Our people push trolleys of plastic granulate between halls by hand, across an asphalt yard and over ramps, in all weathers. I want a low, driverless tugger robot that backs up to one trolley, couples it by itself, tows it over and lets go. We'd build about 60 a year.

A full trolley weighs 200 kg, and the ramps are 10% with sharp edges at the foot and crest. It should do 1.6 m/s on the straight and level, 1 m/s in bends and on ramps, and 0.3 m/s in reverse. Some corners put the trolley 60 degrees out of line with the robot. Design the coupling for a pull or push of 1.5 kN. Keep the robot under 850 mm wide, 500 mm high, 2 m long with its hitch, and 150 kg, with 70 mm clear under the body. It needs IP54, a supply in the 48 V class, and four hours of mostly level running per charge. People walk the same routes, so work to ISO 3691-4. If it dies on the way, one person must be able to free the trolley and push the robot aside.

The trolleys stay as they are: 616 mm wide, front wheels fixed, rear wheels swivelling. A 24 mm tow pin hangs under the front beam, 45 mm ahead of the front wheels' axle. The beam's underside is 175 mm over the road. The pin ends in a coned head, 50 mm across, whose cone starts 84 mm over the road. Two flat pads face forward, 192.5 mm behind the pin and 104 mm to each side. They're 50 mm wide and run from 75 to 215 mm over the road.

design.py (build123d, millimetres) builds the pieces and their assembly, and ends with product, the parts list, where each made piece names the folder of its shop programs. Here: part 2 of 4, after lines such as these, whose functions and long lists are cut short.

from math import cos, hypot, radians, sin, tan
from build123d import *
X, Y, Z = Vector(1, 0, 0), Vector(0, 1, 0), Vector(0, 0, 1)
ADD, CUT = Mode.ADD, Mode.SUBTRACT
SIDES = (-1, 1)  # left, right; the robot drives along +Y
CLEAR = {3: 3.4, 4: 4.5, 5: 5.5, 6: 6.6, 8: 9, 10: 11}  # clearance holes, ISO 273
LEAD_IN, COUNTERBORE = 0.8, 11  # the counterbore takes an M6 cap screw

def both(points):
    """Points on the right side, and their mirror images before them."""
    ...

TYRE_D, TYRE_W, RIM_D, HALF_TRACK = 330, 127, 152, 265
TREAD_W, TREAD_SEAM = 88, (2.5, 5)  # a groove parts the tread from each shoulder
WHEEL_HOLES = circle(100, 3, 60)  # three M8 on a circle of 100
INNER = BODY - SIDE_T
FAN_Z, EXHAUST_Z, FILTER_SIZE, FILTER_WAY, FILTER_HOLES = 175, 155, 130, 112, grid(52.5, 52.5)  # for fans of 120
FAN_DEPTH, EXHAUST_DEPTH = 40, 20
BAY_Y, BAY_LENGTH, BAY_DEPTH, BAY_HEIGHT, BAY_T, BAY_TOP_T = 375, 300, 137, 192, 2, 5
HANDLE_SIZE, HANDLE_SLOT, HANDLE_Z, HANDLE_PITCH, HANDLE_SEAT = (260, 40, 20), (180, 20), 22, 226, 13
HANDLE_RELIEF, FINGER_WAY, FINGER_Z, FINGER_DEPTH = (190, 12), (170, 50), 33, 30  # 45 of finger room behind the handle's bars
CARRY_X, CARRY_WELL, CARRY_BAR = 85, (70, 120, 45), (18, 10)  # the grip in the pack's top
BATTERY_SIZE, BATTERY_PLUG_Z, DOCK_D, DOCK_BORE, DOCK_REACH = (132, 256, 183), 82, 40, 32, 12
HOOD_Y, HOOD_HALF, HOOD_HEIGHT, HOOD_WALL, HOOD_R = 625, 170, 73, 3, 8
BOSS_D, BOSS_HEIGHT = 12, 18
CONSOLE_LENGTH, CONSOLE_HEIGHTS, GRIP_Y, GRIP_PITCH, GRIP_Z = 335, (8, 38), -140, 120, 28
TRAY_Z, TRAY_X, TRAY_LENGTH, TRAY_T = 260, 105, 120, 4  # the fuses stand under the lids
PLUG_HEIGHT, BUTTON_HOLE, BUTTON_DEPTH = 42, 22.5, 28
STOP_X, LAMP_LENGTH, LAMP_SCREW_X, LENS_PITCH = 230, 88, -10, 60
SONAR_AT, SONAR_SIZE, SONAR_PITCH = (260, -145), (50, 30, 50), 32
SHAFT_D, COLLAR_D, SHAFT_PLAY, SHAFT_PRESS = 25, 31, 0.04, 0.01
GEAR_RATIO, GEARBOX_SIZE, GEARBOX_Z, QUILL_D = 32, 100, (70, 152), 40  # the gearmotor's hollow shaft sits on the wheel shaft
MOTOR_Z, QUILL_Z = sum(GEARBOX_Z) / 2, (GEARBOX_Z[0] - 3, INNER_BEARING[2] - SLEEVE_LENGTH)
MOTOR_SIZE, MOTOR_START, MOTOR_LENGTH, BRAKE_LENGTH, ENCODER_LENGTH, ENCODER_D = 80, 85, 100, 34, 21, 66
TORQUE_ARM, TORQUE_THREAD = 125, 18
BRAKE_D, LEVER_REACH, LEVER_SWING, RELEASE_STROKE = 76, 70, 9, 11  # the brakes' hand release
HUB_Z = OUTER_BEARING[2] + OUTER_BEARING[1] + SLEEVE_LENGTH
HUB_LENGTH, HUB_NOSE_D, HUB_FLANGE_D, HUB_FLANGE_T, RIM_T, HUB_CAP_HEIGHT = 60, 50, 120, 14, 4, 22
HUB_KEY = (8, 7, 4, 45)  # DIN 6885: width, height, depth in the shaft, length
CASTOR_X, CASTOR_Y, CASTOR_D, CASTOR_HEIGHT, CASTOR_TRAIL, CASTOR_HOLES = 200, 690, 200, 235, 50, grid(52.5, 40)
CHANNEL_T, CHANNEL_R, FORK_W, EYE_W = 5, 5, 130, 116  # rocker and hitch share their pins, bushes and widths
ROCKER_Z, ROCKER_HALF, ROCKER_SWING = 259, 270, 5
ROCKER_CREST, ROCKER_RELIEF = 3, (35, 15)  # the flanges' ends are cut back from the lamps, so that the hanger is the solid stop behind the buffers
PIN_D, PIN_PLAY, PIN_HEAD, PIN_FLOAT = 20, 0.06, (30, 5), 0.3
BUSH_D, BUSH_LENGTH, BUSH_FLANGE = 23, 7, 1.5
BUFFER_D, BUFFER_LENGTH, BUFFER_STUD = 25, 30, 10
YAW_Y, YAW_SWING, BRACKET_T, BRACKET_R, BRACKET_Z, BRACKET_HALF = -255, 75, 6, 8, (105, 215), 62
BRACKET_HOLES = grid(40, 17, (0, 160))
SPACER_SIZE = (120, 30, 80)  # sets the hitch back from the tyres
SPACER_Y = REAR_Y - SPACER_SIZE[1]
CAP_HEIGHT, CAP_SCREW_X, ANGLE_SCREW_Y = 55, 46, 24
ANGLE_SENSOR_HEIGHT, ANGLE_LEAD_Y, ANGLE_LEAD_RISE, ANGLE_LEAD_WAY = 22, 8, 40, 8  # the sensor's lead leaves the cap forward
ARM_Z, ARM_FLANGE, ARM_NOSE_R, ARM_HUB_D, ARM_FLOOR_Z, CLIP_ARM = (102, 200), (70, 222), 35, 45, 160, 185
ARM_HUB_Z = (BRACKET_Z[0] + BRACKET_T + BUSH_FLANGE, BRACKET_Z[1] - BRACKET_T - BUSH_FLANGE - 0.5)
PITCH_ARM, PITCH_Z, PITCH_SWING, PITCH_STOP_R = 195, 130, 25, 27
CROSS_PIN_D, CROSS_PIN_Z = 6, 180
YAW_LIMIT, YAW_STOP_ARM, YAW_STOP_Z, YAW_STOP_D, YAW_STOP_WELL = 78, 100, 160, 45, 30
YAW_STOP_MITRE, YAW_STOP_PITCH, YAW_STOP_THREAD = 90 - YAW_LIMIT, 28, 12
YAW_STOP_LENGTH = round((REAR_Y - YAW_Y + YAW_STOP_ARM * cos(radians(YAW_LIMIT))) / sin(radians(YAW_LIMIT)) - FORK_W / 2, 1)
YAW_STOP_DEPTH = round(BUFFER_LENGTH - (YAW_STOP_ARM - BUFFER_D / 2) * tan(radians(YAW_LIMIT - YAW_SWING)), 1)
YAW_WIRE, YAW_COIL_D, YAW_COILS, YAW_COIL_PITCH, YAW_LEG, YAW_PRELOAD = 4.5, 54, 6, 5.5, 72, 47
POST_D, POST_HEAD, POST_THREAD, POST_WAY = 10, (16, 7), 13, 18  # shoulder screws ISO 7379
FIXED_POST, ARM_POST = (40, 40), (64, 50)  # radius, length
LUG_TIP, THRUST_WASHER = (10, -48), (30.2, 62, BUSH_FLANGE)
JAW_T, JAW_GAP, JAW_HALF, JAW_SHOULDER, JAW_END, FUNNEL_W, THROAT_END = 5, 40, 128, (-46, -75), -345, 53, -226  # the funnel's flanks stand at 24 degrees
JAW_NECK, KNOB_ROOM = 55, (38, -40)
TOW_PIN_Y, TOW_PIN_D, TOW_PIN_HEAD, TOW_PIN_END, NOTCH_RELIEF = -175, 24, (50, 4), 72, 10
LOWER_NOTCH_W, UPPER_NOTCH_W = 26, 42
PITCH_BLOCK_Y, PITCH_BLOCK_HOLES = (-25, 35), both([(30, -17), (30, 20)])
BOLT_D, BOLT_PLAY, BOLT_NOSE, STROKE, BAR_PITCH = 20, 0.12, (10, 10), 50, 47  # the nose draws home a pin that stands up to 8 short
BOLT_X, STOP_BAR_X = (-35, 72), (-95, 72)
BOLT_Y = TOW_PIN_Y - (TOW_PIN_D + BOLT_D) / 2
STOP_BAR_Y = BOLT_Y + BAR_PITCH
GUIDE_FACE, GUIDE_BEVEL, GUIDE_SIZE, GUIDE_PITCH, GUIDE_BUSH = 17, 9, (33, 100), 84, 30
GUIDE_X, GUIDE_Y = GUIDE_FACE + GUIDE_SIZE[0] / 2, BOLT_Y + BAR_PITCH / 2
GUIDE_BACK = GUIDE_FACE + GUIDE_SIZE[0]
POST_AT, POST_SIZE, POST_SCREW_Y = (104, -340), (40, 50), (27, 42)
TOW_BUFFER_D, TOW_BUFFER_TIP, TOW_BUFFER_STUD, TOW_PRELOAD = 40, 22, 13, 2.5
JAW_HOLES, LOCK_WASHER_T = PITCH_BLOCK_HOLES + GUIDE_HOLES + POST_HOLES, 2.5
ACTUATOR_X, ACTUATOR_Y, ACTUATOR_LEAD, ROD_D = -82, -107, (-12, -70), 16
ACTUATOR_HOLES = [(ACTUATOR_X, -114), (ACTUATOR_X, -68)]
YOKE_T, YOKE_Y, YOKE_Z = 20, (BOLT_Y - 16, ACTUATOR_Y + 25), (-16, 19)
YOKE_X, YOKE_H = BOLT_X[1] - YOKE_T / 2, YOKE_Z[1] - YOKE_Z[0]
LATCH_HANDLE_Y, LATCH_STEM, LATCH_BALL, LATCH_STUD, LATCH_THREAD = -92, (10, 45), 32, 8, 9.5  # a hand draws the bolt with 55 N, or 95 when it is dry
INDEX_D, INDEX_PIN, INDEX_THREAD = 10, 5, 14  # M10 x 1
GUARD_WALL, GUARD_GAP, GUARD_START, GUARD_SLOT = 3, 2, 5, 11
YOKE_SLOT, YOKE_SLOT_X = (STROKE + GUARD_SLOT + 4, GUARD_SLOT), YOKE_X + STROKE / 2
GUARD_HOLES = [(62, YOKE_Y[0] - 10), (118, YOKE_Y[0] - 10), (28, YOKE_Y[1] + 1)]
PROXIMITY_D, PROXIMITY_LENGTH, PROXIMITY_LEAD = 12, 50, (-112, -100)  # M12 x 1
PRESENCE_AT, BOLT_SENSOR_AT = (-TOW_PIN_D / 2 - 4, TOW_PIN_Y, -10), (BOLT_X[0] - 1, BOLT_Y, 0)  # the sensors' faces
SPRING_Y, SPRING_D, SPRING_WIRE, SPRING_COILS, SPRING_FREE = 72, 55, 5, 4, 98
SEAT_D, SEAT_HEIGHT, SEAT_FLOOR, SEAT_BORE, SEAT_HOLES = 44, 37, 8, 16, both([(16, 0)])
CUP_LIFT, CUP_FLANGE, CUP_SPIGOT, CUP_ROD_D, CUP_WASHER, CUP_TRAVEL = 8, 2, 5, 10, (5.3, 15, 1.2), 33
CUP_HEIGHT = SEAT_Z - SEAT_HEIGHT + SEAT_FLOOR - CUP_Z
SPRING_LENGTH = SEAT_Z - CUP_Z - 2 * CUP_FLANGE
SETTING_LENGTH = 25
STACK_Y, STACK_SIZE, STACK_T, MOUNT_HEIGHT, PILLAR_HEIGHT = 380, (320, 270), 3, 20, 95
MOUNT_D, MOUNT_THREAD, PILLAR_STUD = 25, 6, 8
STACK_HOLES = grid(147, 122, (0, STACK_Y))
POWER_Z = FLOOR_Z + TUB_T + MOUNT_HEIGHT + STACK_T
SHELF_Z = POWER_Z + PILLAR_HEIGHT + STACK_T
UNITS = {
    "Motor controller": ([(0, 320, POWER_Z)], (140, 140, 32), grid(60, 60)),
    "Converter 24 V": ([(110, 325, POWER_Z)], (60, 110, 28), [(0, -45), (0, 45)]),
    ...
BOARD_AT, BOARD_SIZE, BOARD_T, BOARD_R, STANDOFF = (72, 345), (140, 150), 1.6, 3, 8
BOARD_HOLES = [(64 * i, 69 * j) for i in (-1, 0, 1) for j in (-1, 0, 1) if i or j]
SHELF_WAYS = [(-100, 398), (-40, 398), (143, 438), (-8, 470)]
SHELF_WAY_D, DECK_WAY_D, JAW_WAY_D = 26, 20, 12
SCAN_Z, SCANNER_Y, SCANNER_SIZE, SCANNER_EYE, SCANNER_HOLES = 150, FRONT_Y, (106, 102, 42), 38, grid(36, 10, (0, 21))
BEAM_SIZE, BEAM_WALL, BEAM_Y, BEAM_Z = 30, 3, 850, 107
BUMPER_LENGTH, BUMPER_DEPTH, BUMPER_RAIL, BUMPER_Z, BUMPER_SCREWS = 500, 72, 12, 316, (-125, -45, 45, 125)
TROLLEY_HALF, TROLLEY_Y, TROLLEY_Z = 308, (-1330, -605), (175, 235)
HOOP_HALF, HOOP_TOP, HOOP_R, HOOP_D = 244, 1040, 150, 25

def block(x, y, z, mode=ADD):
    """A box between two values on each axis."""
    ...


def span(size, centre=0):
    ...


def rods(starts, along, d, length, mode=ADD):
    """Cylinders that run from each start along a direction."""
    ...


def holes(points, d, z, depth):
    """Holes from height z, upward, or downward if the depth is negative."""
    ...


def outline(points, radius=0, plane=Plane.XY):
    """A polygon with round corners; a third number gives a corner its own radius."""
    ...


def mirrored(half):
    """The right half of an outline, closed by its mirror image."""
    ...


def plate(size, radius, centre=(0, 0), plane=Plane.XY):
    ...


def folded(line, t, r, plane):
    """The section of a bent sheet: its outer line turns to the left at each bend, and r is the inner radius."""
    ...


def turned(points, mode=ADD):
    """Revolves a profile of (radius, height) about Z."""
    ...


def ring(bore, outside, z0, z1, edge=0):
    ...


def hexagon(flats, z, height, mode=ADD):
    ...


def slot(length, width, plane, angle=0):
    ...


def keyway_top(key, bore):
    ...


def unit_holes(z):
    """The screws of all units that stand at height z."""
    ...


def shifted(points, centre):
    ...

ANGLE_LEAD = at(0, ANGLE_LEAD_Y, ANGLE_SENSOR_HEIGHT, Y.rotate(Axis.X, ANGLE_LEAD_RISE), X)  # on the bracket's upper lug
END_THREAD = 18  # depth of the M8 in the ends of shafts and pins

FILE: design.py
def make_wheel_hub():
    e, nose, flange, bore = LEAD_IN, HUB_NOSE_D / 2, HUB_FLANGE_D / 2, SHAFT_D / 2
    with BuildPart() as part:
        turned([(bore, 0), (flange, 0), (flange, HUB_FLANGE_T - e), (flange - e, HUB_FLANGE_T), (nose, HUB_FLANGE_T), (nose, HUB_LENGTH - e), (nose - e, HUB_LENGTH), (bore + e, HUB_LENGTH), (bore, HUB_LENGTH - e)])
        block((0, keyway_top(HUB_KEY, SHAFT_D)), span(HUB_KEY[0]), (0, HUB_LENGTH), CUT)
        holes(WHEEL_HOLES, 8, 0, HUB_FLANGE_T)
    return part.part


HUB_CAP = {"foot": 48, "top": 32, "rim": 8, "seat": 10, "well": 15}


def make_hub_cap():
    c = HUB_CAP
    with BuildPart() as part:
        turned([(0, 0), (c["foot"] / 2, 0), (c["foot"] / 2, c["rim"]), (c["top"] / 2, HUB_CAP_HEIGHT), (0, HUB_CAP_HEIGHT)])
        holes([(0, 0)], CLEAR[8], 0, HUB_CAP_HEIGHT)
        holes([(0, 0)], c["well"], c["seat"], HUB_CAP_HEIGHT)
    return part.part


# Rocker

def make_rocker():
    half, low, (length, drop) = EYE_W / 2, CASTOR_HEIGHT - ROCKER_Z, ROCKER_RELIEF
    with BuildPart() as part:
        extrude(folded([(-half, 30), (-half, low), (half, low), (half, 30)], CHANNEL_T, CHANNEL_R, Plane.YZ), ROCKER_HALF, both=True)
        extrude(outline(mirrored([(ROCKER_HALF, low), (ROCKER_HALF, ROCKER_CREST - drop, 2), (ROCKER_HALF - length, ROCKER_CREST, 20), (110, ROCKER_CREST, 20), (20, 20, 20)]),
                        plane=Plane.XZ), half, both=True, mode=Mode.INTERSECT)
        rods([(0, -half, 0)], Y, BUSH_D, EYE_W, CUT)
        holes([p for side in SIDES for p in shifted(CASTOR_HOLES, (side * CASTOR_X, 0))], CLEAR[10], low, CHANNEL_T)
    return part.part


def pin(length):
    (head, height), r, e = PIN_HEAD, (PIN_D - PIN_PLAY) / 2, LEAD_IN
    turned([(0, 0), (r - e, 0), (r, e), (r, length), (head / 2, length), (head / 2, length + height - e), (head / 2 - e, length + height), (0, length + height)])


YAW_PIN_TOP = BRACKET_Z[1] + 2
PIVOT_PIN_LENGTH, YAW_PIN_LENGTH = FORK_W + PIN_FLOAT, YAW_PIN_TOP - BRACKET_Z[0] + PIN_FLOAT
MAGNET, MAGNET_POCKET = (6, 3), 6.1


def make_pivot_pin():
    with BuildPart() as part:
        pin(PIVOT_PIN_LENGTH)
        holes([(0, 0)], 8, 0, END_THREAD)
    return part.part


# Hitch

def make_yaw_pin():
    with BuildPart() as part:
        pin(YAW_PIN_LENGTH)
        holes([(0, 0)], MAGNET_POCKET, 0, MAGNET[1])
        rods([(-PIN_D / 2, 0, YAW_PIN_TOP - CROSS_PIN_Z)], X, CROSS_PIN_D, PIN_D, CUT)
    return part.part


def make_hitch_bracket():
    """About the yaw axis. The upper lug carries the angle sensor and its cap."""
    (low, top), back, half = BRACKET_Z, SPACER_Y - YAW_Y, BRACKET_HALF
    with BuildPart() as part:
        extrude(folded([(LUG_TIP[1], low), (back, low), (back, top), (0, top)], BRACKET_T, BRACKET_R, Plane.YZ), half, both=True)
        with BuildSketch(Plane.XY.offset(top)):
            Circle(half)
            split(bisect_by=Plane.XZ)
        extrude(amount=-BRACKET_T)
        for side in SIDES:
            extrude(outline([(side * LUG_TIP[0], LUG_TIP[1]), (side * half, LUG_TIP[1]), (side * half, 30)], plane=Plane.XY.offset(low)), BRACKET_T, mode=CUT)
        holes([(0, 0)], BUSH_D, low, top - low)
        holes([(0, -FIXED_POST[0])], 8, low, BRACKET_T)
        holes([(0, -FIXED_POST[0])], POST_WAY, top, -BRACKET_T)
        holes(both([(CAP_SCREW_X, 0)]), 5, top, -BRACKET_T)
        holes([(0, side * ANGLE_SCREW_Y) for side in SIDES], 4, top, -BRACKET_T)
        rods([(x, back, z) for x, z in BRACKET_HOLES], -Y, CLEAR[10], BRACKET_T, CUT)
    return part.part


def make_bracket_spacer():
    width, depth, height = SPACER_SIZE
    with BuildPart() as part:
        block(span(width), (0, depth), span(height, sum(BRACKET_Z) / 2))
        rods([(x, 0, z) for x, z in BRACKET_HOLES], Y, CLEAR[10], depth, CUT)
    return part.part


def make_sensor_cap():
    r, screws = BRACKET_HALF, both([(CAP_SCREW_X, 0)])
    with BuildPart() as part:
        turned([(r - 3, 0), (r, 0), (r, CAP_HEIGHT - 16, 12), (r - 22, CAP_HEIGHT, 12), (0, CAP_HEIGHT), (0, CAP_HEIGHT - 3), (r - 23, CAP_HEIGHT - 3, 9), (r - 3, CAP_HEIGHT - 17.5, 9)])
        rods([(*p, 0) for p in screws], Z, 16, CAP_HEIGHT - 12)
        holes(screws, CLEAR[5], 0, CAP_HEIGHT)
        holes(screws, 10.5, 24, CAP_HEIGHT)
        extrude(slot(2 * r, ANGLE_LEAD_WAY, Plane(ANGLE_LEAD * Pos(0, r - ANGLE_LEAD_WAY / 2)), 90), r, mode=CUT)  # open to the rim, so that the cap goes on over the lead
    return part.part


YAW_STOP_FOOT = Plane((0, 0, 0), x_dir=Y, z_dir=Z.rotate(Axis.Y, YAW_STOP_MITRE))
YAW_STOP_SCREWS = [(0, side * YAW_STOP_PITCH / 2, 0) for side in SIDES]


def make_yaw_stop():
    """Its mitred foot lies on the rear wall, and its buffer stands in the well."""
    with BuildPart() as part:
        rods([(0, 0, YAW_STOP_LENGTH)], -Z, YAW_STOP_D, YAW_STOP_LENGTH + YAW_STOP_D)
        split(bisect_by=YAW_STOP_FOOT)
        holes([(0, 0)], YAW_STOP_WELL, YAW_STOP_LENGTH, -YAW_STOP_DEPTH)
        holes([(0, 0)], 6, YAW_STOP_LENGTH - YAW_STOP_DEPTH, -YAW_STOP_THREAD)
        rods(YAW_STOP_SCREWS, YAW_STOP_FOOT.z_dir, 6, YAW_STOP_THREAD, CUT)
    return part.part


def arm_nose(half, plane):
    """The plan of the arm between its hub and its flanges."""
    r = ARM_NOSE_R
    return outline(mirrored([(half, -ARM_FLANGE[0]), (r - 5, r, r - 10)]), plane=plane)


def make_hitch_arm():
    (low, top), (start, end), half = ARM_Z, ARM_FLANGE, FORK_W / 2
    with BuildPart() as part:
        extrude(folded([(half, low), (half, top), (-half, top), (-half, low)], CHANNEL_T, CHANNEL_R, Plane.XZ.offset(start)), end - start)
        fillet([e for e in part.edges().filter_by(Axis.X).group_by(Axis.Z)[0]], 8)
        extrude(arm_nose(half - CHANNEL_T - CHANNEL_R - 5, Plane.XY.offset(top)), -CHANNEL_T)
        holes([(0, 0)], ARM_HUB_D + 0.3, top, -CHANNEL_T)
        holes([(0, -FIXED_POST[0])], POST_WAY, top, -CHANNEL_T)
        extrude(plate((64, 44), 8, (0, -86), Plane.XY.offset(top)), -CHANNEL_T, mode=CUT)
        holes([(0, SPRING_Y - PITCH_ARM)], SEAT_BORE, top, -CHANNEL_T)
        holes(shifted(SEAT_HOLES, (0, SPRING_Y - PITCH_ARM)), CLEAR[5], top, -CHANNEL_T)
        holes([(0, -CLIP_ARM)], 6, top, -CHANNEL_T)
        rods([(-half, -PITCH_ARM, PITCH_Z)], X, PIN_D, FORK_W, CUT)
        with BuildSketch(Plane.YZ) as stop:
            with BuildLine():
                way = CenterArc((-PITCH_ARM, PITCH_Z), PITCH_STOP_R, -PITCH_SWING, 2 * PITCH_SWING, mode=Mode.PRIVATE)
            SlotArc(way, 13.4)
        extrude(stop.sketch, half, both=True, mode=CUT)
    return part.part


def make_arm_floor():
    half, start = FORK_W / 2 - CHANNEL_T, ARM_FLANGE[0]
    with BuildPart() as part:
        extrude(arm_nose(half - CHANNEL_R - 5, Plane.XY), CHANNEL_T)
        block(span(2 * half), (-start - 22, -start), (0, CHANNEL_T))
        holes([(0, 0)], ARM_HUB_D + 0.3, 0, CHANNEL_T)
        holes([(0, -FIXED_POST[0])], POST_WAY, 0, CHANNEL_T)  # the bracket's post goes in through it
        holes([(0, -ARM_POST[0])], 8, 0, CHANNEL_T)
    return part.part


ARM_HUB_LENGTH = ARM_HUB_Z[1] - ARM_HUB_Z[0]


def make_arm_hub():
    with BuildPart() as part:
        ring(PIN_D, ARM_HUB_D, 0, ARM_HUB_LENGTH, LEAD_IN)
        rods([(-ARM_HUB_D / 2, 0, CROSS_PIN_Z - ARM_HUB_Z[0])], X, CROSS_PIN_D, ARM_HUB_D, CUT)
    return part.part


YAW_LEG_X, YAW_COIL_HEIGHT = (POST_D + YAW_WIRE) / 2, YAW_COILS * YAW_COIL_PITCH
YAW_KNEE = YAW_COIL_D / 2 + YAW_LEG_X


def make_yaw_spring():
    """The lower leg lies on Z = 0."""
    with BuildPart() as part:
        ring(YAW_COIL_D - YAW_WIRE - 0.2, YAW_COIL_D + YAW_WIRE + 0.2, -YAW_WIRE / 2 - 0.1, YAW_COIL_HEIGHT + YAW_WIRE / 2 + 0.1)
        for side, z in zip(SIDES, (0, YAW_COIL_HEIGHT)):
            rods([(side * YAW_LEG_X, -YAW_LEG, z)], Y, YAW_WIRE, YAW_LEG - YAW_KNEE)
            with BuildSketch(Plane((side * YAW_LEG_X, -YAW_KNEE, z), z_dir=Y)):
                Circle(YAW_WIRE / 2)
            revolve(axis=Axis((0, -YAW_KNEE, z), side * Z), revolution_arc=90)
    return part.part


def jaw(nose, notch_w):
    """A funnel leads the trolley's pin into the notch. On the right, neck and shoulder leave room for fingers at the plunger's knob."""
    notch, end, (left, right), (room_x, room_y) = notch_w / 2, TOW_PIN_Y + NOTCH_RELIEF, JAW_SHOULDER, KNOB_ROOM
    neck = [(JAW_NECK, PITCH_BLOCK_Y[0]), (room_x, room_y), (room_x, right), (JAW_HALF, right)]
    tips = mirrored([(JAW_HALF, JAW_END, 8), (notch + FUNNEL_W, JAW_END, 10), (notch, THROAT_END, 20), (notch, end, 0)])
    extrude(outline([*nose, *neck, *tips, (-JAW_HALF, right, 10), (28 - JAW_HALF, left, 10), (-JAW_NECK, left), *[(-p[0], *p[1:]) for p in nose[::-1]]], 5), JAW_T)
    holes([(0, end)], notch_w, 0, JAW_T)


def make_upper_jaw():
    with BuildPart() as part:
        jaw([(JAW_NECK, PITCH_BLOCK_Y[1])], UPPER_NOTCH_W)
        extrude(slot(*YOKE_SLOT, Plane((YOKE_SLOT_X, LATCH_HANDLE_Y, 0))), JAW_T, mode=CUT)
        holes(JAW_HOLES, 6, 0, JAW_T)
        holes(GUARD_HOLES, CLEAR[4], 0, JAW_T)
        holes([ACTUATOR_LEAD, PROXIMITY_LEAD], JAW_WAY_D, 0, JAW_T)
    return part.part


def make_lower_jaw():
    with BuildPart() as part:
        jaw([(16, SPRING_Y + 9, 6), (JAW_NECK, PITCH_BLOCK_Y[1], 10)], LOWER_NOTCH_W)
        holes(JAW_HOLES + ACTUATOR_HOLES, CLEAR[6], 0, JAW_T)
        holes([(0, SPRING_Y)], 8, 0, JAW_T)
    return part.part


STOP_THREAD = 12


def make_pitch_block():
    half = EYE_W / 2
    with BuildPart() as part:
        block(span(EYE_W), PITCH_BLOCK_Y, span(JAW_GAP))
        rods([(-half, 0, 0)], X, BUSH_D, EYE_W, CUT)
        holes(PITCH_BLOCK_HOLES, CLEAR[6], -JAW_GAP / 2, JAW_GAP)
        for side in SIDES:
            rods([(side * half, PITCH_STOP_R, 0)], -side * X, 8, STOP_THREAD, CUT)
    return part.part


def guide_block(side, bushes):
    """On this side of the notch. Its inner face leans away from the trolley's pin."""
    (length, width), half = GUIDE_SIZE, JAW_GAP / 2
    back, lean = side * length / 2, side * half * tan(radians(GUIDE_BEVEL))
    extrude(outline([(back, -half), (back, half), (lean - back, half), (-lean - back, -half)], plane=Plane.XZ), width / 2, both=True)
    rods([(back, y - GUIDE_Y, 0) for y in bushes], -side * X, BUSH_D, 2 * length, CUT)
    holes([(0, side * GUIDE_PITCH / 2) for side in SIDES], CLEAR[6], -JAW_GAP / 2, JAW_GAP)


def make_bolt_guide():
    """Right of the notch; the latch bolt and the stop bar slide in its bushes."""
    with BuildPart() as part:
        guide_block(1, (BOLT_Y, STOP_BAR_Y))
    return part.part


DRILL_POINT = 118
# Each sensor stands proud of the floor of a counterbore: its place, its diameter, and the metal that is left behind it
CATCH_HOLES = [((y - GUIDE_Y, z), d, rest) for (_, y, z), d, rest in ((BOLT_SENSOR_AT, BOLT_D + 0.5, 12), (PRESENCE_AT, PROXIMITY_D + 4, 18))]


def make_bolt_catch():
    """Left of the notch. It guides the stop bar, takes the bolt's nose, and holds the sensors of the shut bolt and of the pin."""
    length = GUIDE_SIZE[0]
    with BuildPart() as part:
        guide_block(-1, (STOP_BAR_Y,))
        for place, d, rest in CATCH_HOLES:
            rods([(rest - length / 2, *place)], X, d, length, CUT)
            with Locations(Plane((rest - length / 2, *place), z_dir=-X)):
                Cone(d / 2, 0, d / 2 / tan(radians(DRILL_POINT / 2)), align=(Align.CENTER, Align.CENTER, Align.MIN), mode=CUT)
            rods([(-length / 2, *place)], X, PROXIMITY_D, length, CUT)
    return part.part


BOLT_LENGTH, STOP_BAR_LENGTH = BOLT_X[1] - BOLT_X[0], STOP_BAR_X[1] - STOP_BAR_X[0]


def latch_bar(length, tip, nose):
    """Its upper end is pinned in the yoke."""
    r, e = (BOLT_D - BOLT_PLAY) / 2, LEAD_IN
    turned([(0, 0), (tip / 2, 0), (r, nose), (r, length - e), (r - e, length), (0, length)])
    rods([(-r, 0, length - YOKE_T / 2)], X, CROSS_PIN_D, BOLT_D, CUT)


def make_latch_bolt():
    with BuildPart() as part:
        latch_bar(BOLT_LENGTH, *BOLT_NOSE)
    return part.part


def make_stop_bar():
    """The robot pushes the trolley's pin with it. It slides with the bolt, in a bush on each side of the notch, and keeps the yoke square."""
    with BuildPart() as part:
        latch_bar(STOP_BAR_LENGTH, BOLT_D - 4, 2)
    return part.part


def make_latch_yoke():
    """An index plunger holds it on the actuator's rod. The plunger's knob is pulled and turned to stay out; the handle then draws the yoke off the rod, and the latch opens."""
    with BuildPart() as part:
        block(span(YOKE_T), YOKE_Y, YOKE_Z)
        rods([(-YOKE_T / 2, y, 0) for y in (BOLT_Y, STOP_BAR_Y)], X, BOLT_D, YOKE_T, CUT)
        holes([(0, BOLT_Y), (0, STOP_BAR_Y)], CROSS_PIN_D, YOKE_Z[0], YOKE_H)
        holes([(0, LATCH_HANDLE_Y)], 6, YOKE_Z[1], -LATCH_THREAD)
        rods([(-YOKE_T / 2, ACTUATOR_Y, 0)], X, ROD_D + 0.5, YOKE_T, CUT)
        rods([(0, ACTUATOR_Y, 0)], Y, INDEX_D, YOKE_Y[1] - ACTUATOR_Y, CUT)
    return part.part


def make_latch_guard():
    """Hangs under the upper jaw and shuts the yoke's way off from fingers."""
    rear, front, far = YOKE_Y[0] - GUARD_GAP, YOKE_Y[1] + GUARD_GAP, BOLT_X[1] + STROKE + GUARD_GAP
    near, w, top, height = GUIDE_BACK + 0.5, GUARD_WALL, JAW_GAP / 2, JAW_GAP - 0.5
    with BuildPart() as part:
        extrude(outline([(near, rear), (near, rear - w), (far + w, rear - w, w), (far + w, front + w, w), (GUARD_START, front + w), (GUARD_START, front), (far, front), (far, rear)], plane=Plane.XY.offset(top)), -height)
        for x, y in GUARD_HOLES:
            block(span(BOSS_D, x), span(BOSS_D, y), (top - BOSS_HEIGHT, top))
        holes(GUARD_HOLES, 3.3, top, -15)
        extrude(slot(*YOKE_SLOT, Plane((YOKE_SLOT_X, front, 0), x_dir=X, z_dir=Y)), w, mode=CUT)
    return part.part


def make_buffer_post():
    """Joins the jaws' tips. Its buffer bears on the trolley level with the bars, so that the trolley turns with the arm."""
    width, length = POST_SIZE
    with BuildPart() as part:
        block(span(width), (0, length), span(JAW_GAP))
        holes([(0, y) for y in POST_SCREW_Y], CLEAR[6], -JAW_GAP / 2, JAW_GAP)
        rods([(0, 0, 0)], Y, 8, TOW_BUFFER_STUD + 2, CUT)
    return part.part


CUP_THREAD, SEAT_THREAD = 13, 14


def make_spring_cup():
    """Its rod slides in the seat, and a washer on the rod's end holds the spring's preload."""
    r, rod, top = SEAT_D / 2, (CUP_ROD_D - 0.2) / 2, CUP_FLANGE + CUP_SPIGOT
    with BuildPart() as part:
        turned([(0, 0), (SPRING_D / 2, 0), (SPRING_D / 2, CUP_FLANGE), (r, CUP_FLANGE), (r - 1, top), (rod, top), (rod, CUP_HEIGHT - 0.5), (rod - 0.5, CUP_HEIGHT), (0, CUP_HEIGHT)])
        holes([(0, 0)], 5, CUP_HEIGHT, -CUP_THREAD)
    return part.part


def make_spring_seat():
    r, floor = SEAT_D / 2, SEAT_HEIGHT - SEAT_FLOOR
    with BuildPart() as part:
        turned([(SEAT_BORE / 2, 0), (SPRING_D / 2, 0), (SPRING_D / 2, CUP_FLANGE), (r, CUP_FLANGE), (r, SEAT_HEIGHT - 6), (r - 2, SEAT_HEIGHT),
                (CUP_ROD_D / 2, SEAT_HEIGHT), (CUP_ROD_D / 2, floor), (SEAT_BORE / 2, floor)])
        holes(SEAT_HOLES, 5, 0, SEAT_THREAD)
    return part.part


def make_pitch_spring():
    with BuildPart() as part:
        ring(SPRING_D - 2 * SPRING_WIRE, SPRING_D, 0, SPRING_LENGTH)
    return part.part


# Electrics

def make_power_plate():
    with BuildPart() as part:
        extrude(plate(STACK_SIZE, 8, (0, STACK_Y)), STACK_T)
        holes(STACK_HOLES, CLEAR[6], 0, STACK_T)
        holes(unit_holes(POWER_Z), CLEAR[4], 0, STACK_T)
    return part.part

def make_shelf():
    with BuildPart() as part:
        extrude(plate(STACK_SIZE, 8, (0, STACK_Y)), STACK_T)
        holes(STACK_HOLES, CLEAR[6], 0, STACK_T)
        holes(unit_holes(SHELF_Z), CLEAR[4], 0, STACK_T)
        holes(shifted(BOARD_HOLES, BOARD_AT), CLEAR[3], 0, STACK_T)
        holes(SHELF_WAYS, SHELF_WAY_D, 0, STACK_T)
    return part.part


def make_board():
    with BuildPart() as part:
        extrude(plate(BOARD_SIZE, BOARD_R), BOARD_T)
        holes(BOARD_HOLES, 3.2, 0, BOARD_T)
    return part.part


# Standard parts

CAP_HEADS = {3: (5.5, 2.5), 4: (7, 3), 5: (8.5, 4), 6: (10, 5), 8: (13, 6)}
BUTTON_HEADS = {4: (7.6, 2.2, 2.5), 5: (9.5, 2.75, 3), 6: (10.5, 3.3, 4), 8: (14, 4.4, 5)}
HEX_HEADS = {8: (13, 5.3, 6.8, 9.2), 10: (16, 6.4, 8.4, 11.4)}


def make_cap_screw(d, length):
    head, key = CAP_HEADS[d]
    with BuildPart() as part:
        turned([(0, -length), (d / 2 - 0.4, -length), (d / 2, 0.4 - length), (d / 2, 0), (head / 2, 0), (head / 2, 0.9 * d), (head / 2 - 0.1 * d, d), (0, d)])
        hexagon(key, d, -0.55 * d, CUT)
    return part.part


def make_button_screw(d, length):
    head, height, key = BUTTON_HEADS[d]
    with BuildPart() as part:
        turned([(0, -length), (d / 2 - 0.4, -length), (d / 2, 0.4 - length), (d / 2, 0), (head / 2, 0), (head / 2, 0.25 * height), (0.38 * head, 0.7 * height), (0.22 * head, height), (0, height)])
        hexagon(key, height, -0.6 * height, CUT)
    return part.part


def make_tapping_screw(length):
    with BuildPart() as part:
        turned([(0, -length), (0.4, -length), (2.1, 3.4 - length), (2.1, 0), (4, 0), (4, 2), (2.6, 3.5), (0, 3.5)])
        block(span(4), span(0.9), (1.8, 3.5), CUT)
        block(span(0.9), span(4), (1.8, 3.5), CUT)
    return part.part


def make_plain_nut(d, flats, height):
    with BuildPart() as part:
        hexagon(flats, 0, height)
        holes([(0, 0)], d, 0, height)
    return part.part


def make_hex_bolt(d, length):
    with BuildPart() as part:
        hexagon(HEX_HEADS[d][0], 0, HEX_HEADS[d][1])
        rods([(0, 0, 0)], -Z, d, length)
    return part.part


def make_lock_nut(d):
    flats, _, height, crown = HEX_HEADS[d]
    with BuildPart() as part:
        hexagon(flats, 0, height)
        rods([(0, 0, 0)], Z, flats - 1, crown)
        holes([(0, 0)], d, 0, crown)
    return part.part


def make_ring(bore, outside, width):
    """Washers, bearing rings, seals and plain spacers."""
    with BuildPart() as part:
        ring(bore, outside, 0, width)
    return part.part


def make_bush():
    """The flange stands on Z = 0, and the sleeve points down."""
    with BuildPart() as part:
        ring(PIN_D, BUSH_D, BUSH_FLANGE - BUSH_LENGTH, 0)
        ring(PIN_D, 30, 0, BUSH_FLANGE)
    return part.part


def make_key(key):
    with BuildPart() as part:
        extrude(slot(key[3] - 0.2, key[0], Plane((0, 0, 0), x_dir=Z, z_dir=X)), key[1])
    return part.part


def make_buffer():
    r = BUFFER_D / 2
    with BuildPart() as part:
        turned([(0, -BUFFER_STUD), (3, -BUFFER_STUD), (3, 0), (r, 0), (r, BUFFER_LENGTH), (0, BUFFER_LENGTH)])
    return part.part


def make_tow_buffer():
    r = TOW_BUFFER_D / 2
    with BuildPart() as part:
        turned([(0, -TOW_BUFFER_STUD), (4, -TOW_BUFFER_STUD), (4, 0), (r, 0), (r, 8), (TOW_BUFFER_TIP / 2, BUFFER_LENGTH, 12), (0, BUFFER_LENGTH)])
    return part.part


def make_latch_handle():
    """Its stem stands on Z = 0."""
    d, height = LATCH_STEM
    with BuildPart() as part:
        rods([(0, 0, 0)], -Z, 6, LATCH_STUD)
        rods([(0, 0, 0)], Z, d, height + LATCH_BALL / 2)
        with Locations((0, 0, height + LATCH_BALL / 2)):
            Sphere(LATCH_BALL / 2)
    return part.part


def make_shoulder_screw(length):
    """Its shoulder stands on Z = 0."""
    head, height = POST_HEAD
    with BuildPart() as part:
        turned([(0, -POST_THREAD), (4, -POST_THREAD), (4, 0), (POST_D / 2, 0), (POST_D / 2, length), (head / 2, length), (head / 2, length + height), (0, length + height)])
        hexagon(5, length + height, -4, CUT)
    return part.part


def make_setting_screw():
    """Its ball point touches Z = 0."""
    with BuildPart() as part:
        turned([(0, -SETTING_LENGTH), (4, -SETTING_LENGTH), (4, 0, 3.9), (0, 0)])
        hexagon(4, -SETTING_LENGTH, 5, CUT)
    return part.part


def make_index_plunger():
    """Its body starts at Z = 0; the knob draws the sprung pin back by 6."""
    pin_r, r = INDEX_PIN / 2 - 0.02, INDEX_D / 2
    with BuildPart() as part:
        turned([(0, -6), (pin_r, -6), (pin_r, 0), (r, 0), (r, 28), (6.5, 30), (6.5, 38), (10.5, 42), (10.5, 47, 2), (0, 47)])
        hexagon(12, 24, 5)
    return part.part


def make_rubber_mount():
    with BuildPart() as part:
        rods([(0, 0, 0)], Z, MOUNT_D, MOUNT_HEIGHT)
        holes([(0, 0)], 6, 0, MOUNT_THREAD)
        holes([(0, 0)], 6, MOUNT_HEIGHT, -MOUNT_THREAD)
    return part.part


def make_panel_plug():
    """A bulkhead socket with the lead's plug screwed into it."""
    with BuildPart() as part:
        turned([(0, -8), (6, -8), (6, 8), (7.5, 8), (7.5, 22), (6.5, 24), (6.5, 34), (4, PLUG_HEIGHT), (0, PLUG_HEIGHT)])
        hexagon(17, 0, 4)
    return part.part


def make_gland():
    with BuildPart() as part:
        turned([(0, -8), (6, -8), (6, 5.5), (8.3, 5.5), (8.3, 17), (6, 22), (0, 22)])
        hexagon(15, 0, 3.5)
        holes([(0, 0)], 6.5, -8, 30)
    return part.part


def make_grommet(hole, length, seal=None):
    """Its flange lies on Z = 0; seal: the cable that its membrane grips."""
    bore, r = hole / 2 - 2, hole / 2
    eye = seal / 2 if seal else bore
    with BuildPart() as part:
        turned([(bore, -length), (r, -length), (r, 0), (r + 2, 0), (r + 2, 1.5, 0.7), (eye, 1.5, 0.7), *[(eye, 0), (bore, 0)] * bool(seal)])
    return part.part


def make_tube_plug():
    """Its cap lies on Z = 0."""
    inside = BEAM_SIZE - 2 * BEAM_WALL
    with BuildPart() as part:
        extrude(plate((BEAM_SIZE, BEAM_SIZE), BEAM_WALL + 1), 4)
        extrude(plate((inside, inside), 1), -12)
        extrude(plate((inside - 4, inside - 4), 1), -12, mode=CUT)
    return part.part


def make_vent():
    with BuildPart() as part:
        turned([(0, -8), (6, -8), (6, 4), (8, 4), (8, 7), (6, 8), (0, 8)])
        hexagon(17, 0, 4)
    return part.part


def make_magnet():
    with BuildPart() as part:
        rods([(0, 0, 0)], Z, *MAGNET)
    return part.part


def make_pillar():
    with BuildPart() as part:
        hexagon(10, 0, PILLAR_HEIGHT)
        rods([(0, 0, 0)], -Z, 6, PILLAR_STUD)
        holes([(0, 0)], 6, PILLAR_HEIGHT, -14)
    return part.part


def make_standoff():
    with BuildPart() as part:
        hexagon(5.5, 0, STANDOFF)
        holes([(0, 0)], 3, 0, STANDOFF)
    return part.part


# Bought units of the drive

def make_tyre():
    r, w, bead = TYRE_D / 2, TYRE_W / 2, RIM_D / 2
    outside = [(bead, w - 16, 0), (bead + 12, w - 16, 0), (bead + 32, w, 22), (r - 2, w, 26)]
    inside = [(r - 10, w - 6, 20), (bead + 34, w - 6, 16), (bead + 14, w - 23, 0), (bead, w - 23, 0)]
    flip = lambda half: [(x, -z, k) for x, z, k in half[::-1]]
    with BuildPart() as part:
        turned([*outside, (r, w - 36, 60), (r, 36 - w, 60), *flip(outside), *flip(inside), *inside])
        for side in SIDES:
            near, far, floor = side * TREAD_W / 2, side * (TREAD_W / 2 + TREAD_SEAM[0]), r - TREAD_SEAM[1]
            turned([(floor, near), (r, near), (r, far), (floor, far)], CUT)
    return part.part


RIM_FACE = HUB_Z + HUB_FLANGE_T - HALF_TRACK


def make_rim():
    bead, w = RIM_D / 2, TYRE_W / 2 - 16
    half = [(bead - 5, 8), (bead - 2.5, w + 2.5), (bead + 11, w + 2.5), (bead + 11, w), (bead, w)]
    with BuildPart() as part:
        turned([(HUB_NOSE_D / 2 + 0.2, RIM_FACE + RIM_T), (bead - 11, RIM_FACE + RIM_T), *half, *[(x, -z) for x, z in half[::-1]], (bead - 11, RIM_FACE), (HUB_NOSE_D / 2 + 0.2, RIM_FACE)])
        holes(WHEEL_HOLES, CLEAR[8], RIM_FACE, RIM_T)
        rods([(bead - 5, 0, 20)], Vector(-1, 0, 2), 8, 30)  # valve
    return part.part


# The gearmotor lies in its axle's frame and points forward, along X
MOTOR_END = MOTOR_START + MOTOR_LENGTH
ENCODER_START = MOTOR_END + BRAKE_LENGTH
MOTOR_LEADS, LEAD_Z = {"power": MOTOR_START + 25, "brake": MOTOR_START + 55, "encoder": MOTOR_START + 82}, MOTOR_Z - MOTOR_SIZE / 2 - 8
PINION_D, PINION_X, CROWN_D, ROTOR_D = 24, (24, 44), 88, 14
CROWN_Z = (MOTOR_Z + PINION_D / 2 + 0.5, MOTOR_Z + PINION_D / 2 + 12)


def motor_section(x):
    return plate((MOTOR_SIZE, MOTOR_SIZE), 14, (0, MOTOR_Z), Plane.YZ.offset(x))


def make_gearbox():
    """Its torque arm ends in a rubber bush with a tapped core."""
    low, top = GEARBOX_Z
    with BuildPart() as part:
        extrude(plate((GEARBOX_SIZE, GEARBOX_SIZE), 20, plane=Plane.XY.offset(low)), top - low)
        extrude(motor_section(MOTOR_START), GEARBOX_SIZE / 2 - 15 - MOTOR_START)
        extrude(slot(TORQUE_ARM + 10, 36, Plane((TORQUE_ARM / 2 + 13, 0, top))), 6)
        rods([(TORQUE_ARM, 0, top)], Z, 30, INNER - top)
        holes([(TORQUE_ARM, 0)], 10, INNER, -TORQUE_THREAD)
        holes([(0, 0)], QUILL_D + 0.1, low, INNER - low)
        holes([(0, 0)], CROWN_D + 5, MOTOR_Z - PINION_D / 2 - 1, CROWN_Z[1] - MOTOR_Z + PINION_D / 2 + 1.2)
        rods([(PINION_X[0], 0, MOTOR_Z)], X, ROTOR_D + 0.1, MOTOR_START, CUT)
    return part.part


def make_gearbox_output():
    with BuildPart() as part:
        ring(SHAFT_D, QUILL_D, *QUILL_Z, LEAD_IN)
        ring(QUILL_D - 1, CROWN_D, *CROWN_Z)
        block((0, keyway_top(HUB_KEY, SHAFT_D)), span(HUB_KEY[0]), QUILL_Z, CUT)
    return part.part


def make_motor():
    """Its three leads leave by glands on the inner face, and plug in at the controller and the board."""
    with BuildPart() as part:
        extrude(motor_section(MOTOR_START), MOTOR_LENGTH)
        rods([(MOTOR_START + 12, 0, MOTOR_Z)], X, 45, MOTOR_LENGTH - 24, CUT)
        rods([(MOTOR_START, 0, MOTOR_Z)], X, ROTOR_D + 0.1, MOTOR_LENGTH, CUT)
        rods([(x, 0, LEAD_Z) for x in MOTOR_LEADS.values()], Z, 18, 9)
    return part.part


def make_motor_rotor():
    """With the brake's and the encoder's seats at its tail."""
    with BuildPart() as part:
        rods([(PINION_X[0], 0, MOTOR_Z)], X, ROTOR_D, ENCODER_START + 12 - PINION_X[0])
        rods([(PINION_X[0], 0, MOTOR_Z)], X, PINION_D, PINION_X[1] - PINION_X[0])
        rods([(MOTOR_START + 12.2, 0, MOTOR_Z)], X, 44, MOTOR_LENGTH - 24.4)
    return part.part


def make_encoder():
    with BuildPart() as part:
        rods([(ENCODER_START, 0, MOTOR_Z)], X, ENCODER_D, ENCODER_LENGTH)
        rods([(ENCODER_START, 0, MOTOR_Z)], X, ROTOR_D + 0.1, 13, CUT)
    return part.part


SHEATH_Y = -52


def make_brake():
    """About its middle, along Y. A bracket holds the sheath of the release cable, and the lever rests against a lug."""
    r, half = BRAKE_D / 2, BRAKE_LENGTH / 2
    with BuildPart() as part:
        rods([(0, -half, 0)], Y, BRAKE_D, BRAKE_LENGTH)
        rods([(-r - 6, 0, 0)], X, 6, BRAKE_D + 12)
        rods([(0, -half, 0)], Y, ROTOR_D + 0.1, BRAKE_LENGTH, CUT)
        extrude(outline([(5 - half, r - 2), (5 - half, r + 7), (SHEATH_Y + 4, r + 7), (SHEATH_Y + 4, LEVER_REACH + 8), (SHEATH_Y, LEVER_REACH + 8), (SHEATH_Y, r + 3), (-half, r + 3), (-half, r - 2)], plane=Plane.YZ), 8, both=True)
        rods([(0, SHEATH_Y, LEVER_REACH)], Y, 6, 4, CUT)
        block(span(16), (4, 9), (r - 2, r + 6))
    return part.part


def make_brake_lever():
    r = BRAKE_D / 2
    with BuildPart() as part:
        rods([(0, -4, 0)], Y, BRAKE_D + 12, 8)
        block(span(BRAKE_D + 12), (-4, 4), (-r - 6, -6), CUT)
        block(span(12), (-4, 4), (r, LEVER_REACH + 6))
        rods([(0, -4, 0)], Y, BRAKE_D + 3, 8, CUT)
        rods([(r + 0.2, 0, 0), (-r - 6, 0, 0)], X, 12, 5.8)
        rods([(-r - 6, 0, 0)], X, 6.1, BRAKE_D + 12, CUT)
    return part.part


RELEASE_DEPTH, RELEASE_COLLAR, RELEASE_NOSE = 40, (-32, -26), 10


def make_release_housing():
    with BuildPart() as part:
        turned([(8, -RELEASE_DEPTH), (11, -RELEASE_DEPTH), (11, 0), (14, 0), (14, 5), (8, RELEASE_NOSE), (4.05, RELEASE_NOSE), (4.05, RELEASE_COLLAR[1] + RELEASE_STROKE), (8, RELEASE_COLLAR[1] + RELEASE_STROKE)])
    return part.part


def release_swivel(play):
    """(radius, height) of the head by which the handle turns in its slider."""
    top = RELEASE_COLLAR[1]
    return [(0, top - 4 - play), (3.5 + play, top - 4 - play), (3.5 + play, top - 2), (2 + play, top - 2), (2 + play, top)]


def make_release_slider():
    """Both cables hook into it."""
    low, top = RELEASE_COLLAR
    with BuildPart() as part:
        turned([*release_swivel(0.05), (7.95, top), (7.95, low), (0, low)])
    return part.part


def make_release_handle():
    """Pulled, it opens both brakes. Nothing locks it there, so the brakes' springs draw it back when it is let go."""
    with BuildPart() as part:
        turned([*release_swivel(0), (4, RELEASE_COLLAR[1]), (4, RELEASE_NOSE), (6, RELEASE_NOSE), (6, 38), (0, 38)])
        extrude(plate((14, 56), 6, plane=Plane.XY.offset(34)), 12)
    return part.part


CASTOR_AXLE = (0, -CASTOR_TRAIL, CASTOR_D / 2 - CASTOR_HEIGHT)


def make_castor_plate():
    with BuildPart() as part:
        extrude(plate((135, 110), 10), -5)
        rods([(0, 0, -5)], -Z, 90, 12)
        holes([(0, 0)], 40.2, -17, 5)
        holes([(0, 0)], 60.2, -12, 6.2)
        holes(CASTOR_HOLES, CLEAR[10], 0, -5)
    return part.part


def make_castor_fork():
    _, y, z = CASTOR_AXLE
    with BuildPart() as part:
        turned([(0, -24), (46, -24), (46, -17.1), (20, -17.1), (20, -11.9), (30, -11.9), (30, -5.9), (0, -5.9)])
        for side in SIDES:
            extrude(outline([(32, -20), (-32, -20), (y - 22, z + 20, 20), (y - 14, z - 18, 14), (y + 22, z - 18, 14)], plane=Plane.YZ.offset(side * 33)), 2, both=True)
        rods([(-41, y, z)], X, 20, 82)
    return part.part


def make_castor_wheel():
    with BuildPart() as part:
        turned([(10.05, -30.5), (24, -30.5), (24, -8), (70, -8), (70, -24), (80, -24), (80, 24), (70, 24), (70, 8), (24, 8), (24, 30.5), (10.05, 30.5)])
    return part.part


def make_castor_tyre():
    with BuildPart() as part:
        turned([(80, -25), (CASTOR_D / 2, -25, 12), (CASTOR_D / 2, 25, 12), (80, 25)])
    return part.part


ROD_START = ACTUATOR_X + 30


def make_actuator():
    """In the coupler's coordinates. The motor lies beside the screw tube."""
    face = ACTUATOR_X + 15
    with BuildPart() as part:
        extrude(plate((30, 76), 5, (ACTUATOR_X, ACTUATOR_Y + 19), Plane.XY.offset(-JAW_GAP / 2)), JAW_GAP - 1)
        rods([(face, ACTUATOR_Y, 0)], X, 30, 117)
        rods([(face, ACTUATOR_Y + 37, 0)], X, 36, 70)
        rods([(ROD_START, ACTUATOR_Y, 0)], X, 22.2, STROKE + 12, CUT)
        rods([(ROD_START, ACTUATOR_Y, 0)], X, ROD_D + 0.1, 102, CUT)
        holes(ACTUATOR_HOLES, 6, -JAW_GAP / 2, 14)
    return part.part


def make_actuator_rod():
    with BuildPart() as part:
        rods([(ROD_START, ACTUATOR_Y, 0)], X, ROD_D, BOLT_X[1] - ROD_START)
        rods([(ROD_START, ACTUATOR_Y, 0)], X, 22, 12)
        rods([(YOKE_X, ACTUATOR_Y - ROD_D / 2, 0)], Y, INDEX_PIN, ROD_D, CUT)
    return part.part


# Bought electrics

TERMINALS = {  # on the unit's top
    "Motor controller": {"left motor": (-26, -52), "right motor": (26, -52), "left encoder": (-52, -52), "right encoder": (52, -52), "key": (0, -52),
                         "plus": (25, 55), "minus": (0, 55), "chopper": (55, 55), "bus": (-50, 40), "torque off": (-25, 55), "quick stop": (-25, 38), "left pack": (-56, -26), "right pack": (56, -26)},
    "Brake chopper": {"link": (0, -14), "resistor": (0, 14)},
    "Brake resistor": {"lead": (0, 85)},
    "Converter 24 V": {"in": (0, 40), "out": (0, -40)},
    "Converter 12 V": {"in": (0, 40), "out": (0, -40)},
    "Contactor": {"in": (-15, 10), "out": (15, 10), "coil": (-8, -14), "mirror": (8, -14)},
    "Charge relay": {"in": (13, -14), "out": (13, 4), "feed": (-13, -14), "coil": (-13, 16)},
    "Fuse holder": {"in": (0, 28), "out": (0, -28)},
    "Distribution block": {"isolator": (-11, -33), "charge": (11, -33), "key": (-11, -11), "24": (11, -11), "contactor": (-11, 11), "12": (11, 11), "controller": (-11, 33), "battery": (11, 33)},
    "Computer": {"left camera": (-48, -44), "right camera": (-24, -44), "board": (48, -44), "supply": (-48, 44), "router": (-24, 44), "depth": (0, 44), "antenna": (24, 44), "bus": (48, 44), "status": (55, 24)},
    "Router": {"computer": (-24, 22), "scanner": (24, 22), "antenna": (0, 22)},
    "Safety relay": {key: (19 * (column - 2.5), 20 * (row - 1.5)) for row, keys in enumerate((
        ("status", "supply", "release", "reset", "rear scanner", "rear stop"),
        ("torque off", "left encoder", "coupler", "angle", "pilot", "right encoder"),
        ("quick stop", "coil 1", "mirror 1", "mirror 2", "coil 2", "charge coil"),
        ("left stop", "scanner", "foot edge", "bumper", "right stop"))) for column, key in enumerate(keys)},
}
STUD = 6


def unit(name, radius=3):
    """A unit's case, with its terminals and its tapped feet; those on the trays are screwed down from above."""
    places, size, screws = UNITS[name]
    extrude(plate(size[:2], radius), size[2])
    if places[0][2] == TRAY_Z:
        holes(screws, CLEAR[4], 0, size[2])
    else:
        holes(screws, 4, 0, 9)
    if name in TERMINALS:
        rods([(*p, size[2]) for p in TERMINALS[name].values()], Z, 12, STUD)
    return size


def make_unit(name):
    with BuildPart() as part:
        unit(name, 8)
    return part.part


def make_finned_unit(name):
    with BuildPart() as part:
        width, length, height = unit(name)
        for k in range(-int(width / 20) + 1, int(width / 20)):
            block(span(4, 9 * k), span(0.35 * length), (height - 10, height), CUT)
    return part.part


def make_rear_camera():
    with BuildPart() as part:
        _, length, _ = unit("Rear camera")
        rods([(0, -length / 2, HOOD_HEIGHT / 2)], -Y, 18, 10)
    return part.part


def make_depth_camera():
    with BuildPart() as part:
        _, length, _ = unit("Depth camera", 6)
        rods([(x, length / 2, 33) for x in (-47.5, -12, 12, 47.5)], -Y, 13, 1.5, CUT)
    return part.part


def make_round_unit(name):
    _, (d, _, height), screws = UNITS[name]
    with BuildPart() as part:
        turned([(0, 0), (d / 2, 0), (d / 2, height, 6), (0, height)])
        holes(screws, 4, 0, 9)
    return part.part


def make_battery():
    """In the bay's coordinates. Its plug goes into the dock as it slides home."""
    depth, length, height = BATTERY_SIZE
    with BuildPart() as part:
        extrude(plate((depth, length), 6, (BAY_DEPTH - depth / 2, 0), Plane.XY.offset(BAY_T)), height)
        rods([(BAY_DEPTH - depth, 0, BATTERY_PLUG_Z)], -X, DOCK_BORE - 0.6, BAY_DEPTH - depth + 6)
        chamfer(part.edges().sort_by(Axis.X)[0], 3)
        rods([(BAY_DEPTH, side * HANDLE_PITCH / 2, HANDLE_Z) for side in SIDES], -X, 6, 12, CUT)
        extrude(plate(FINGER_WAY, 8, (0, FINGER_Z), Plane.YZ.offset(BAY_DEPTH)), -FINGER_DEPTH, mode=CUT)
        extrude(plate(CARRY_WELL[:2], 10, (CARRY_X, 0), Plane.XY.offset(BAY_T + height)), -CARRY_WELL[2], mode=CUT)
        block(span(CARRY_BAR[0], CARRY_X), span(CARRY_WELL[1]), (BAY_T + height - CARRY_BAR[1], BAY_T + height))
    return part.part


def make_battery_dock():
    """Its sealed flange lies on the side plate, at Z = 0."""
    with BuildPart() as part:
        turned([(0, -DOCK_REACH), (DOCK_D / 2, -DOCK_REACH), (DOCK_D / 2, 0), (26, 0), (26, 3), (DOCK_BORE / 2 + 2, 3), (DOCK_BORE / 2, 1), (DOCK_BORE / 2, -7), (0, -7)])
    return part.part


def make_scanner():
    """Upside down, as it hangs at the front. It is screwed to what holds it by its back, at Y = 0."""
    width, length, height = SCANNER_SIZE
    with BuildPart() as part:
        extrude(plate((width, length), 12, (0, length / 2)), height)
        rods([(x, 0, z) for x, z in SCANNER_HOLES], Y, 5, 10, CUT)
    return part.part


def make_scanner_window():
    with BuildPart() as part:
        turned([(0, 0), (46, 0), (36, 4 - SCANNER_EYE), (40, 4 - SCANNER_EYE), (40, -SCANNER_EYE), (0, -SCANNER_EYE)])
    return part.part


def make_bumper_rail(length, screws):
    with BuildPart() as part:
        block(span(length), (0, BUMPER_RAIL), span(30))
        rods([(x, 0, 0) for x in screws], Y, 5, BUMPER_RAIL, CUT)
    return part.part


def make_bumper(length):
    with BuildPart() as part:
        extrude(outline([(BUMPER_RAIL, -16), (BUMPER_DEPTH, -12, 11), (BUMPER_DEPTH, 12, 11), (BUMPER_RAIL, 16)], plane=Plane.YZ), length / 2, both=True)
    return part.part


def filter_case(depth):
    """Its open side lies on the wall, at Z = 0."""
    extrude(plate((FILTER_SIZE, FILTER_SIZE), 6), depth)
    holes([(0, 0)], FILTER_WAY, 0, depth - 4)
    holes(FILTER_HOLES, 4, 0, 9)
    for k in range(-4, 5):
        block(span(100), span(8, 11 * k), (depth - 8, depth), CUT)


def make_fan():
    with BuildPart() as part:
        filter_case(FAN_DEPTH)
        rods([(0, 0, 0)], Z, 44, 25)
        block(span(FILTER_WAY + 2), span(8), (0, 4))
    return part.part


def make_exhaust_filter():
    with BuildPart() as part:
        filter_case(EXHAUST_DEPTH)
    return part.part


def make_stop_button():
    with BuildPart() as part:
        turned([(0, -BUTTON_DEPTH), (11, -BUTTON_DEPTH), (11, 0), (16, 0), (16, 28), (11, 32), (11, 48), (20, 50), (20, 62, 5), (12, 70, 8), (0, 70)])
    return part.part


def make_reset_button():
    with BuildPart() as part:
        turned([(0, -BUTTON_DEPTH), (11, -BUTTON_DEPTH), (11, 0), (14, 0), (14, 8), (11, 10), (11, 12, 1), (0, 12)])
    return part.part


def make_lamp():
    with BuildPart() as part:
        extrude(plate((82, 40), 10), 6)
        extrude(plate((46, 34), 8, plane=Plane.XY.offset(6)), 7, taper=20)
        holes(both([(LENS_PITCH / 2, 0)]), CLEAR[4], 0, 6)
    return part.part


def make_side_sonar():
    with BuildPart() as part:
        turned([(0, -24), (11, -24), (11, 0), (13, 0), (12, 2), (0, 2)])
    return part.part


def make_rear_sonar():
    width, length, height = SONAR_SIZE
    with BuildPart() as part:
        extrude(plate((width, height), 3, (0, -height / 2), Plane.XZ), length / 2, both=True)
        rods([(0, -length / 2, -height / 2)], Y, 18, 8, CUT)
        holes(both([(SONAR_PITCH / 2, 0)]), 5, 0, -10)
    return part.part


def make_angle_sensor():
    with BuildPart() as part:
        rods([(0, 0, 0)], Z, 36, ANGLE_SENSOR_HEIGHT)
        extrude(slot(2 * ANGLE_SCREW_Y + 12, 12, Plane.XY, 90), 6)
        holes([(0, 0)], 26, 0, 4)
        holes([(0, side * ANGLE_SCREW_Y) for side in SIDES], CLEAR[4], 0, 6)
    return part.part


def make_presence_sensor():
    with BuildPart() as part:
        rods([(0, 0, 0)], Z, PROXIMITY_D, PROXIMITY_LENGTH)
    return part.part


def make_isolator():
    with BuildPart() as part:
        turned([(0, -45), (16, -45), (16, 0), (24, 0), (24, 6), (14, 12), (14, 18), (0, 18)])
        extrude(plate((8, 38), 3, plane=Plane.XY.offset(18)), 20)
    return part.part


def make_charge_socket():
    with BuildPart() as part:
        turned([(0, -35), (16, -35), (16, 0), (23, 0), (23, 4), (19, 4), (19, 18, 3), (0, 18)])
    return part.part


def make_deck_handle():
    half = GRIP_PITCH / 2
    with BuildPart() as part:
        extrude(outline(mirrored([(half - 7, 22, 6), (half - 7, 0), (half + 7, 0), (half + 7, 30, 14)]), plane=Plane.XZ), 7, both=True)
        holes(both([(half, 0)]), 6, 0, 13)
    return part.part


def make_cable_clip():
    with BuildPart() as part:
        extrude(outline(mirrored([(38, 0), (38, 14, 5), (20, 14, 3), (14, 4)]), plane=Plane.XZ), 7, both=True)
        rods([(side * 30, -7, 7) for side in SIDES], Y, 7, 14, CUT)
        holes([(0, 0)], CLEAR[6], 0, 4)
    return part.part


# The trolley, in the robot's coordinates

HOOP_Y = TROLLEY_Y[0] + 14 - HOOP_D / 2
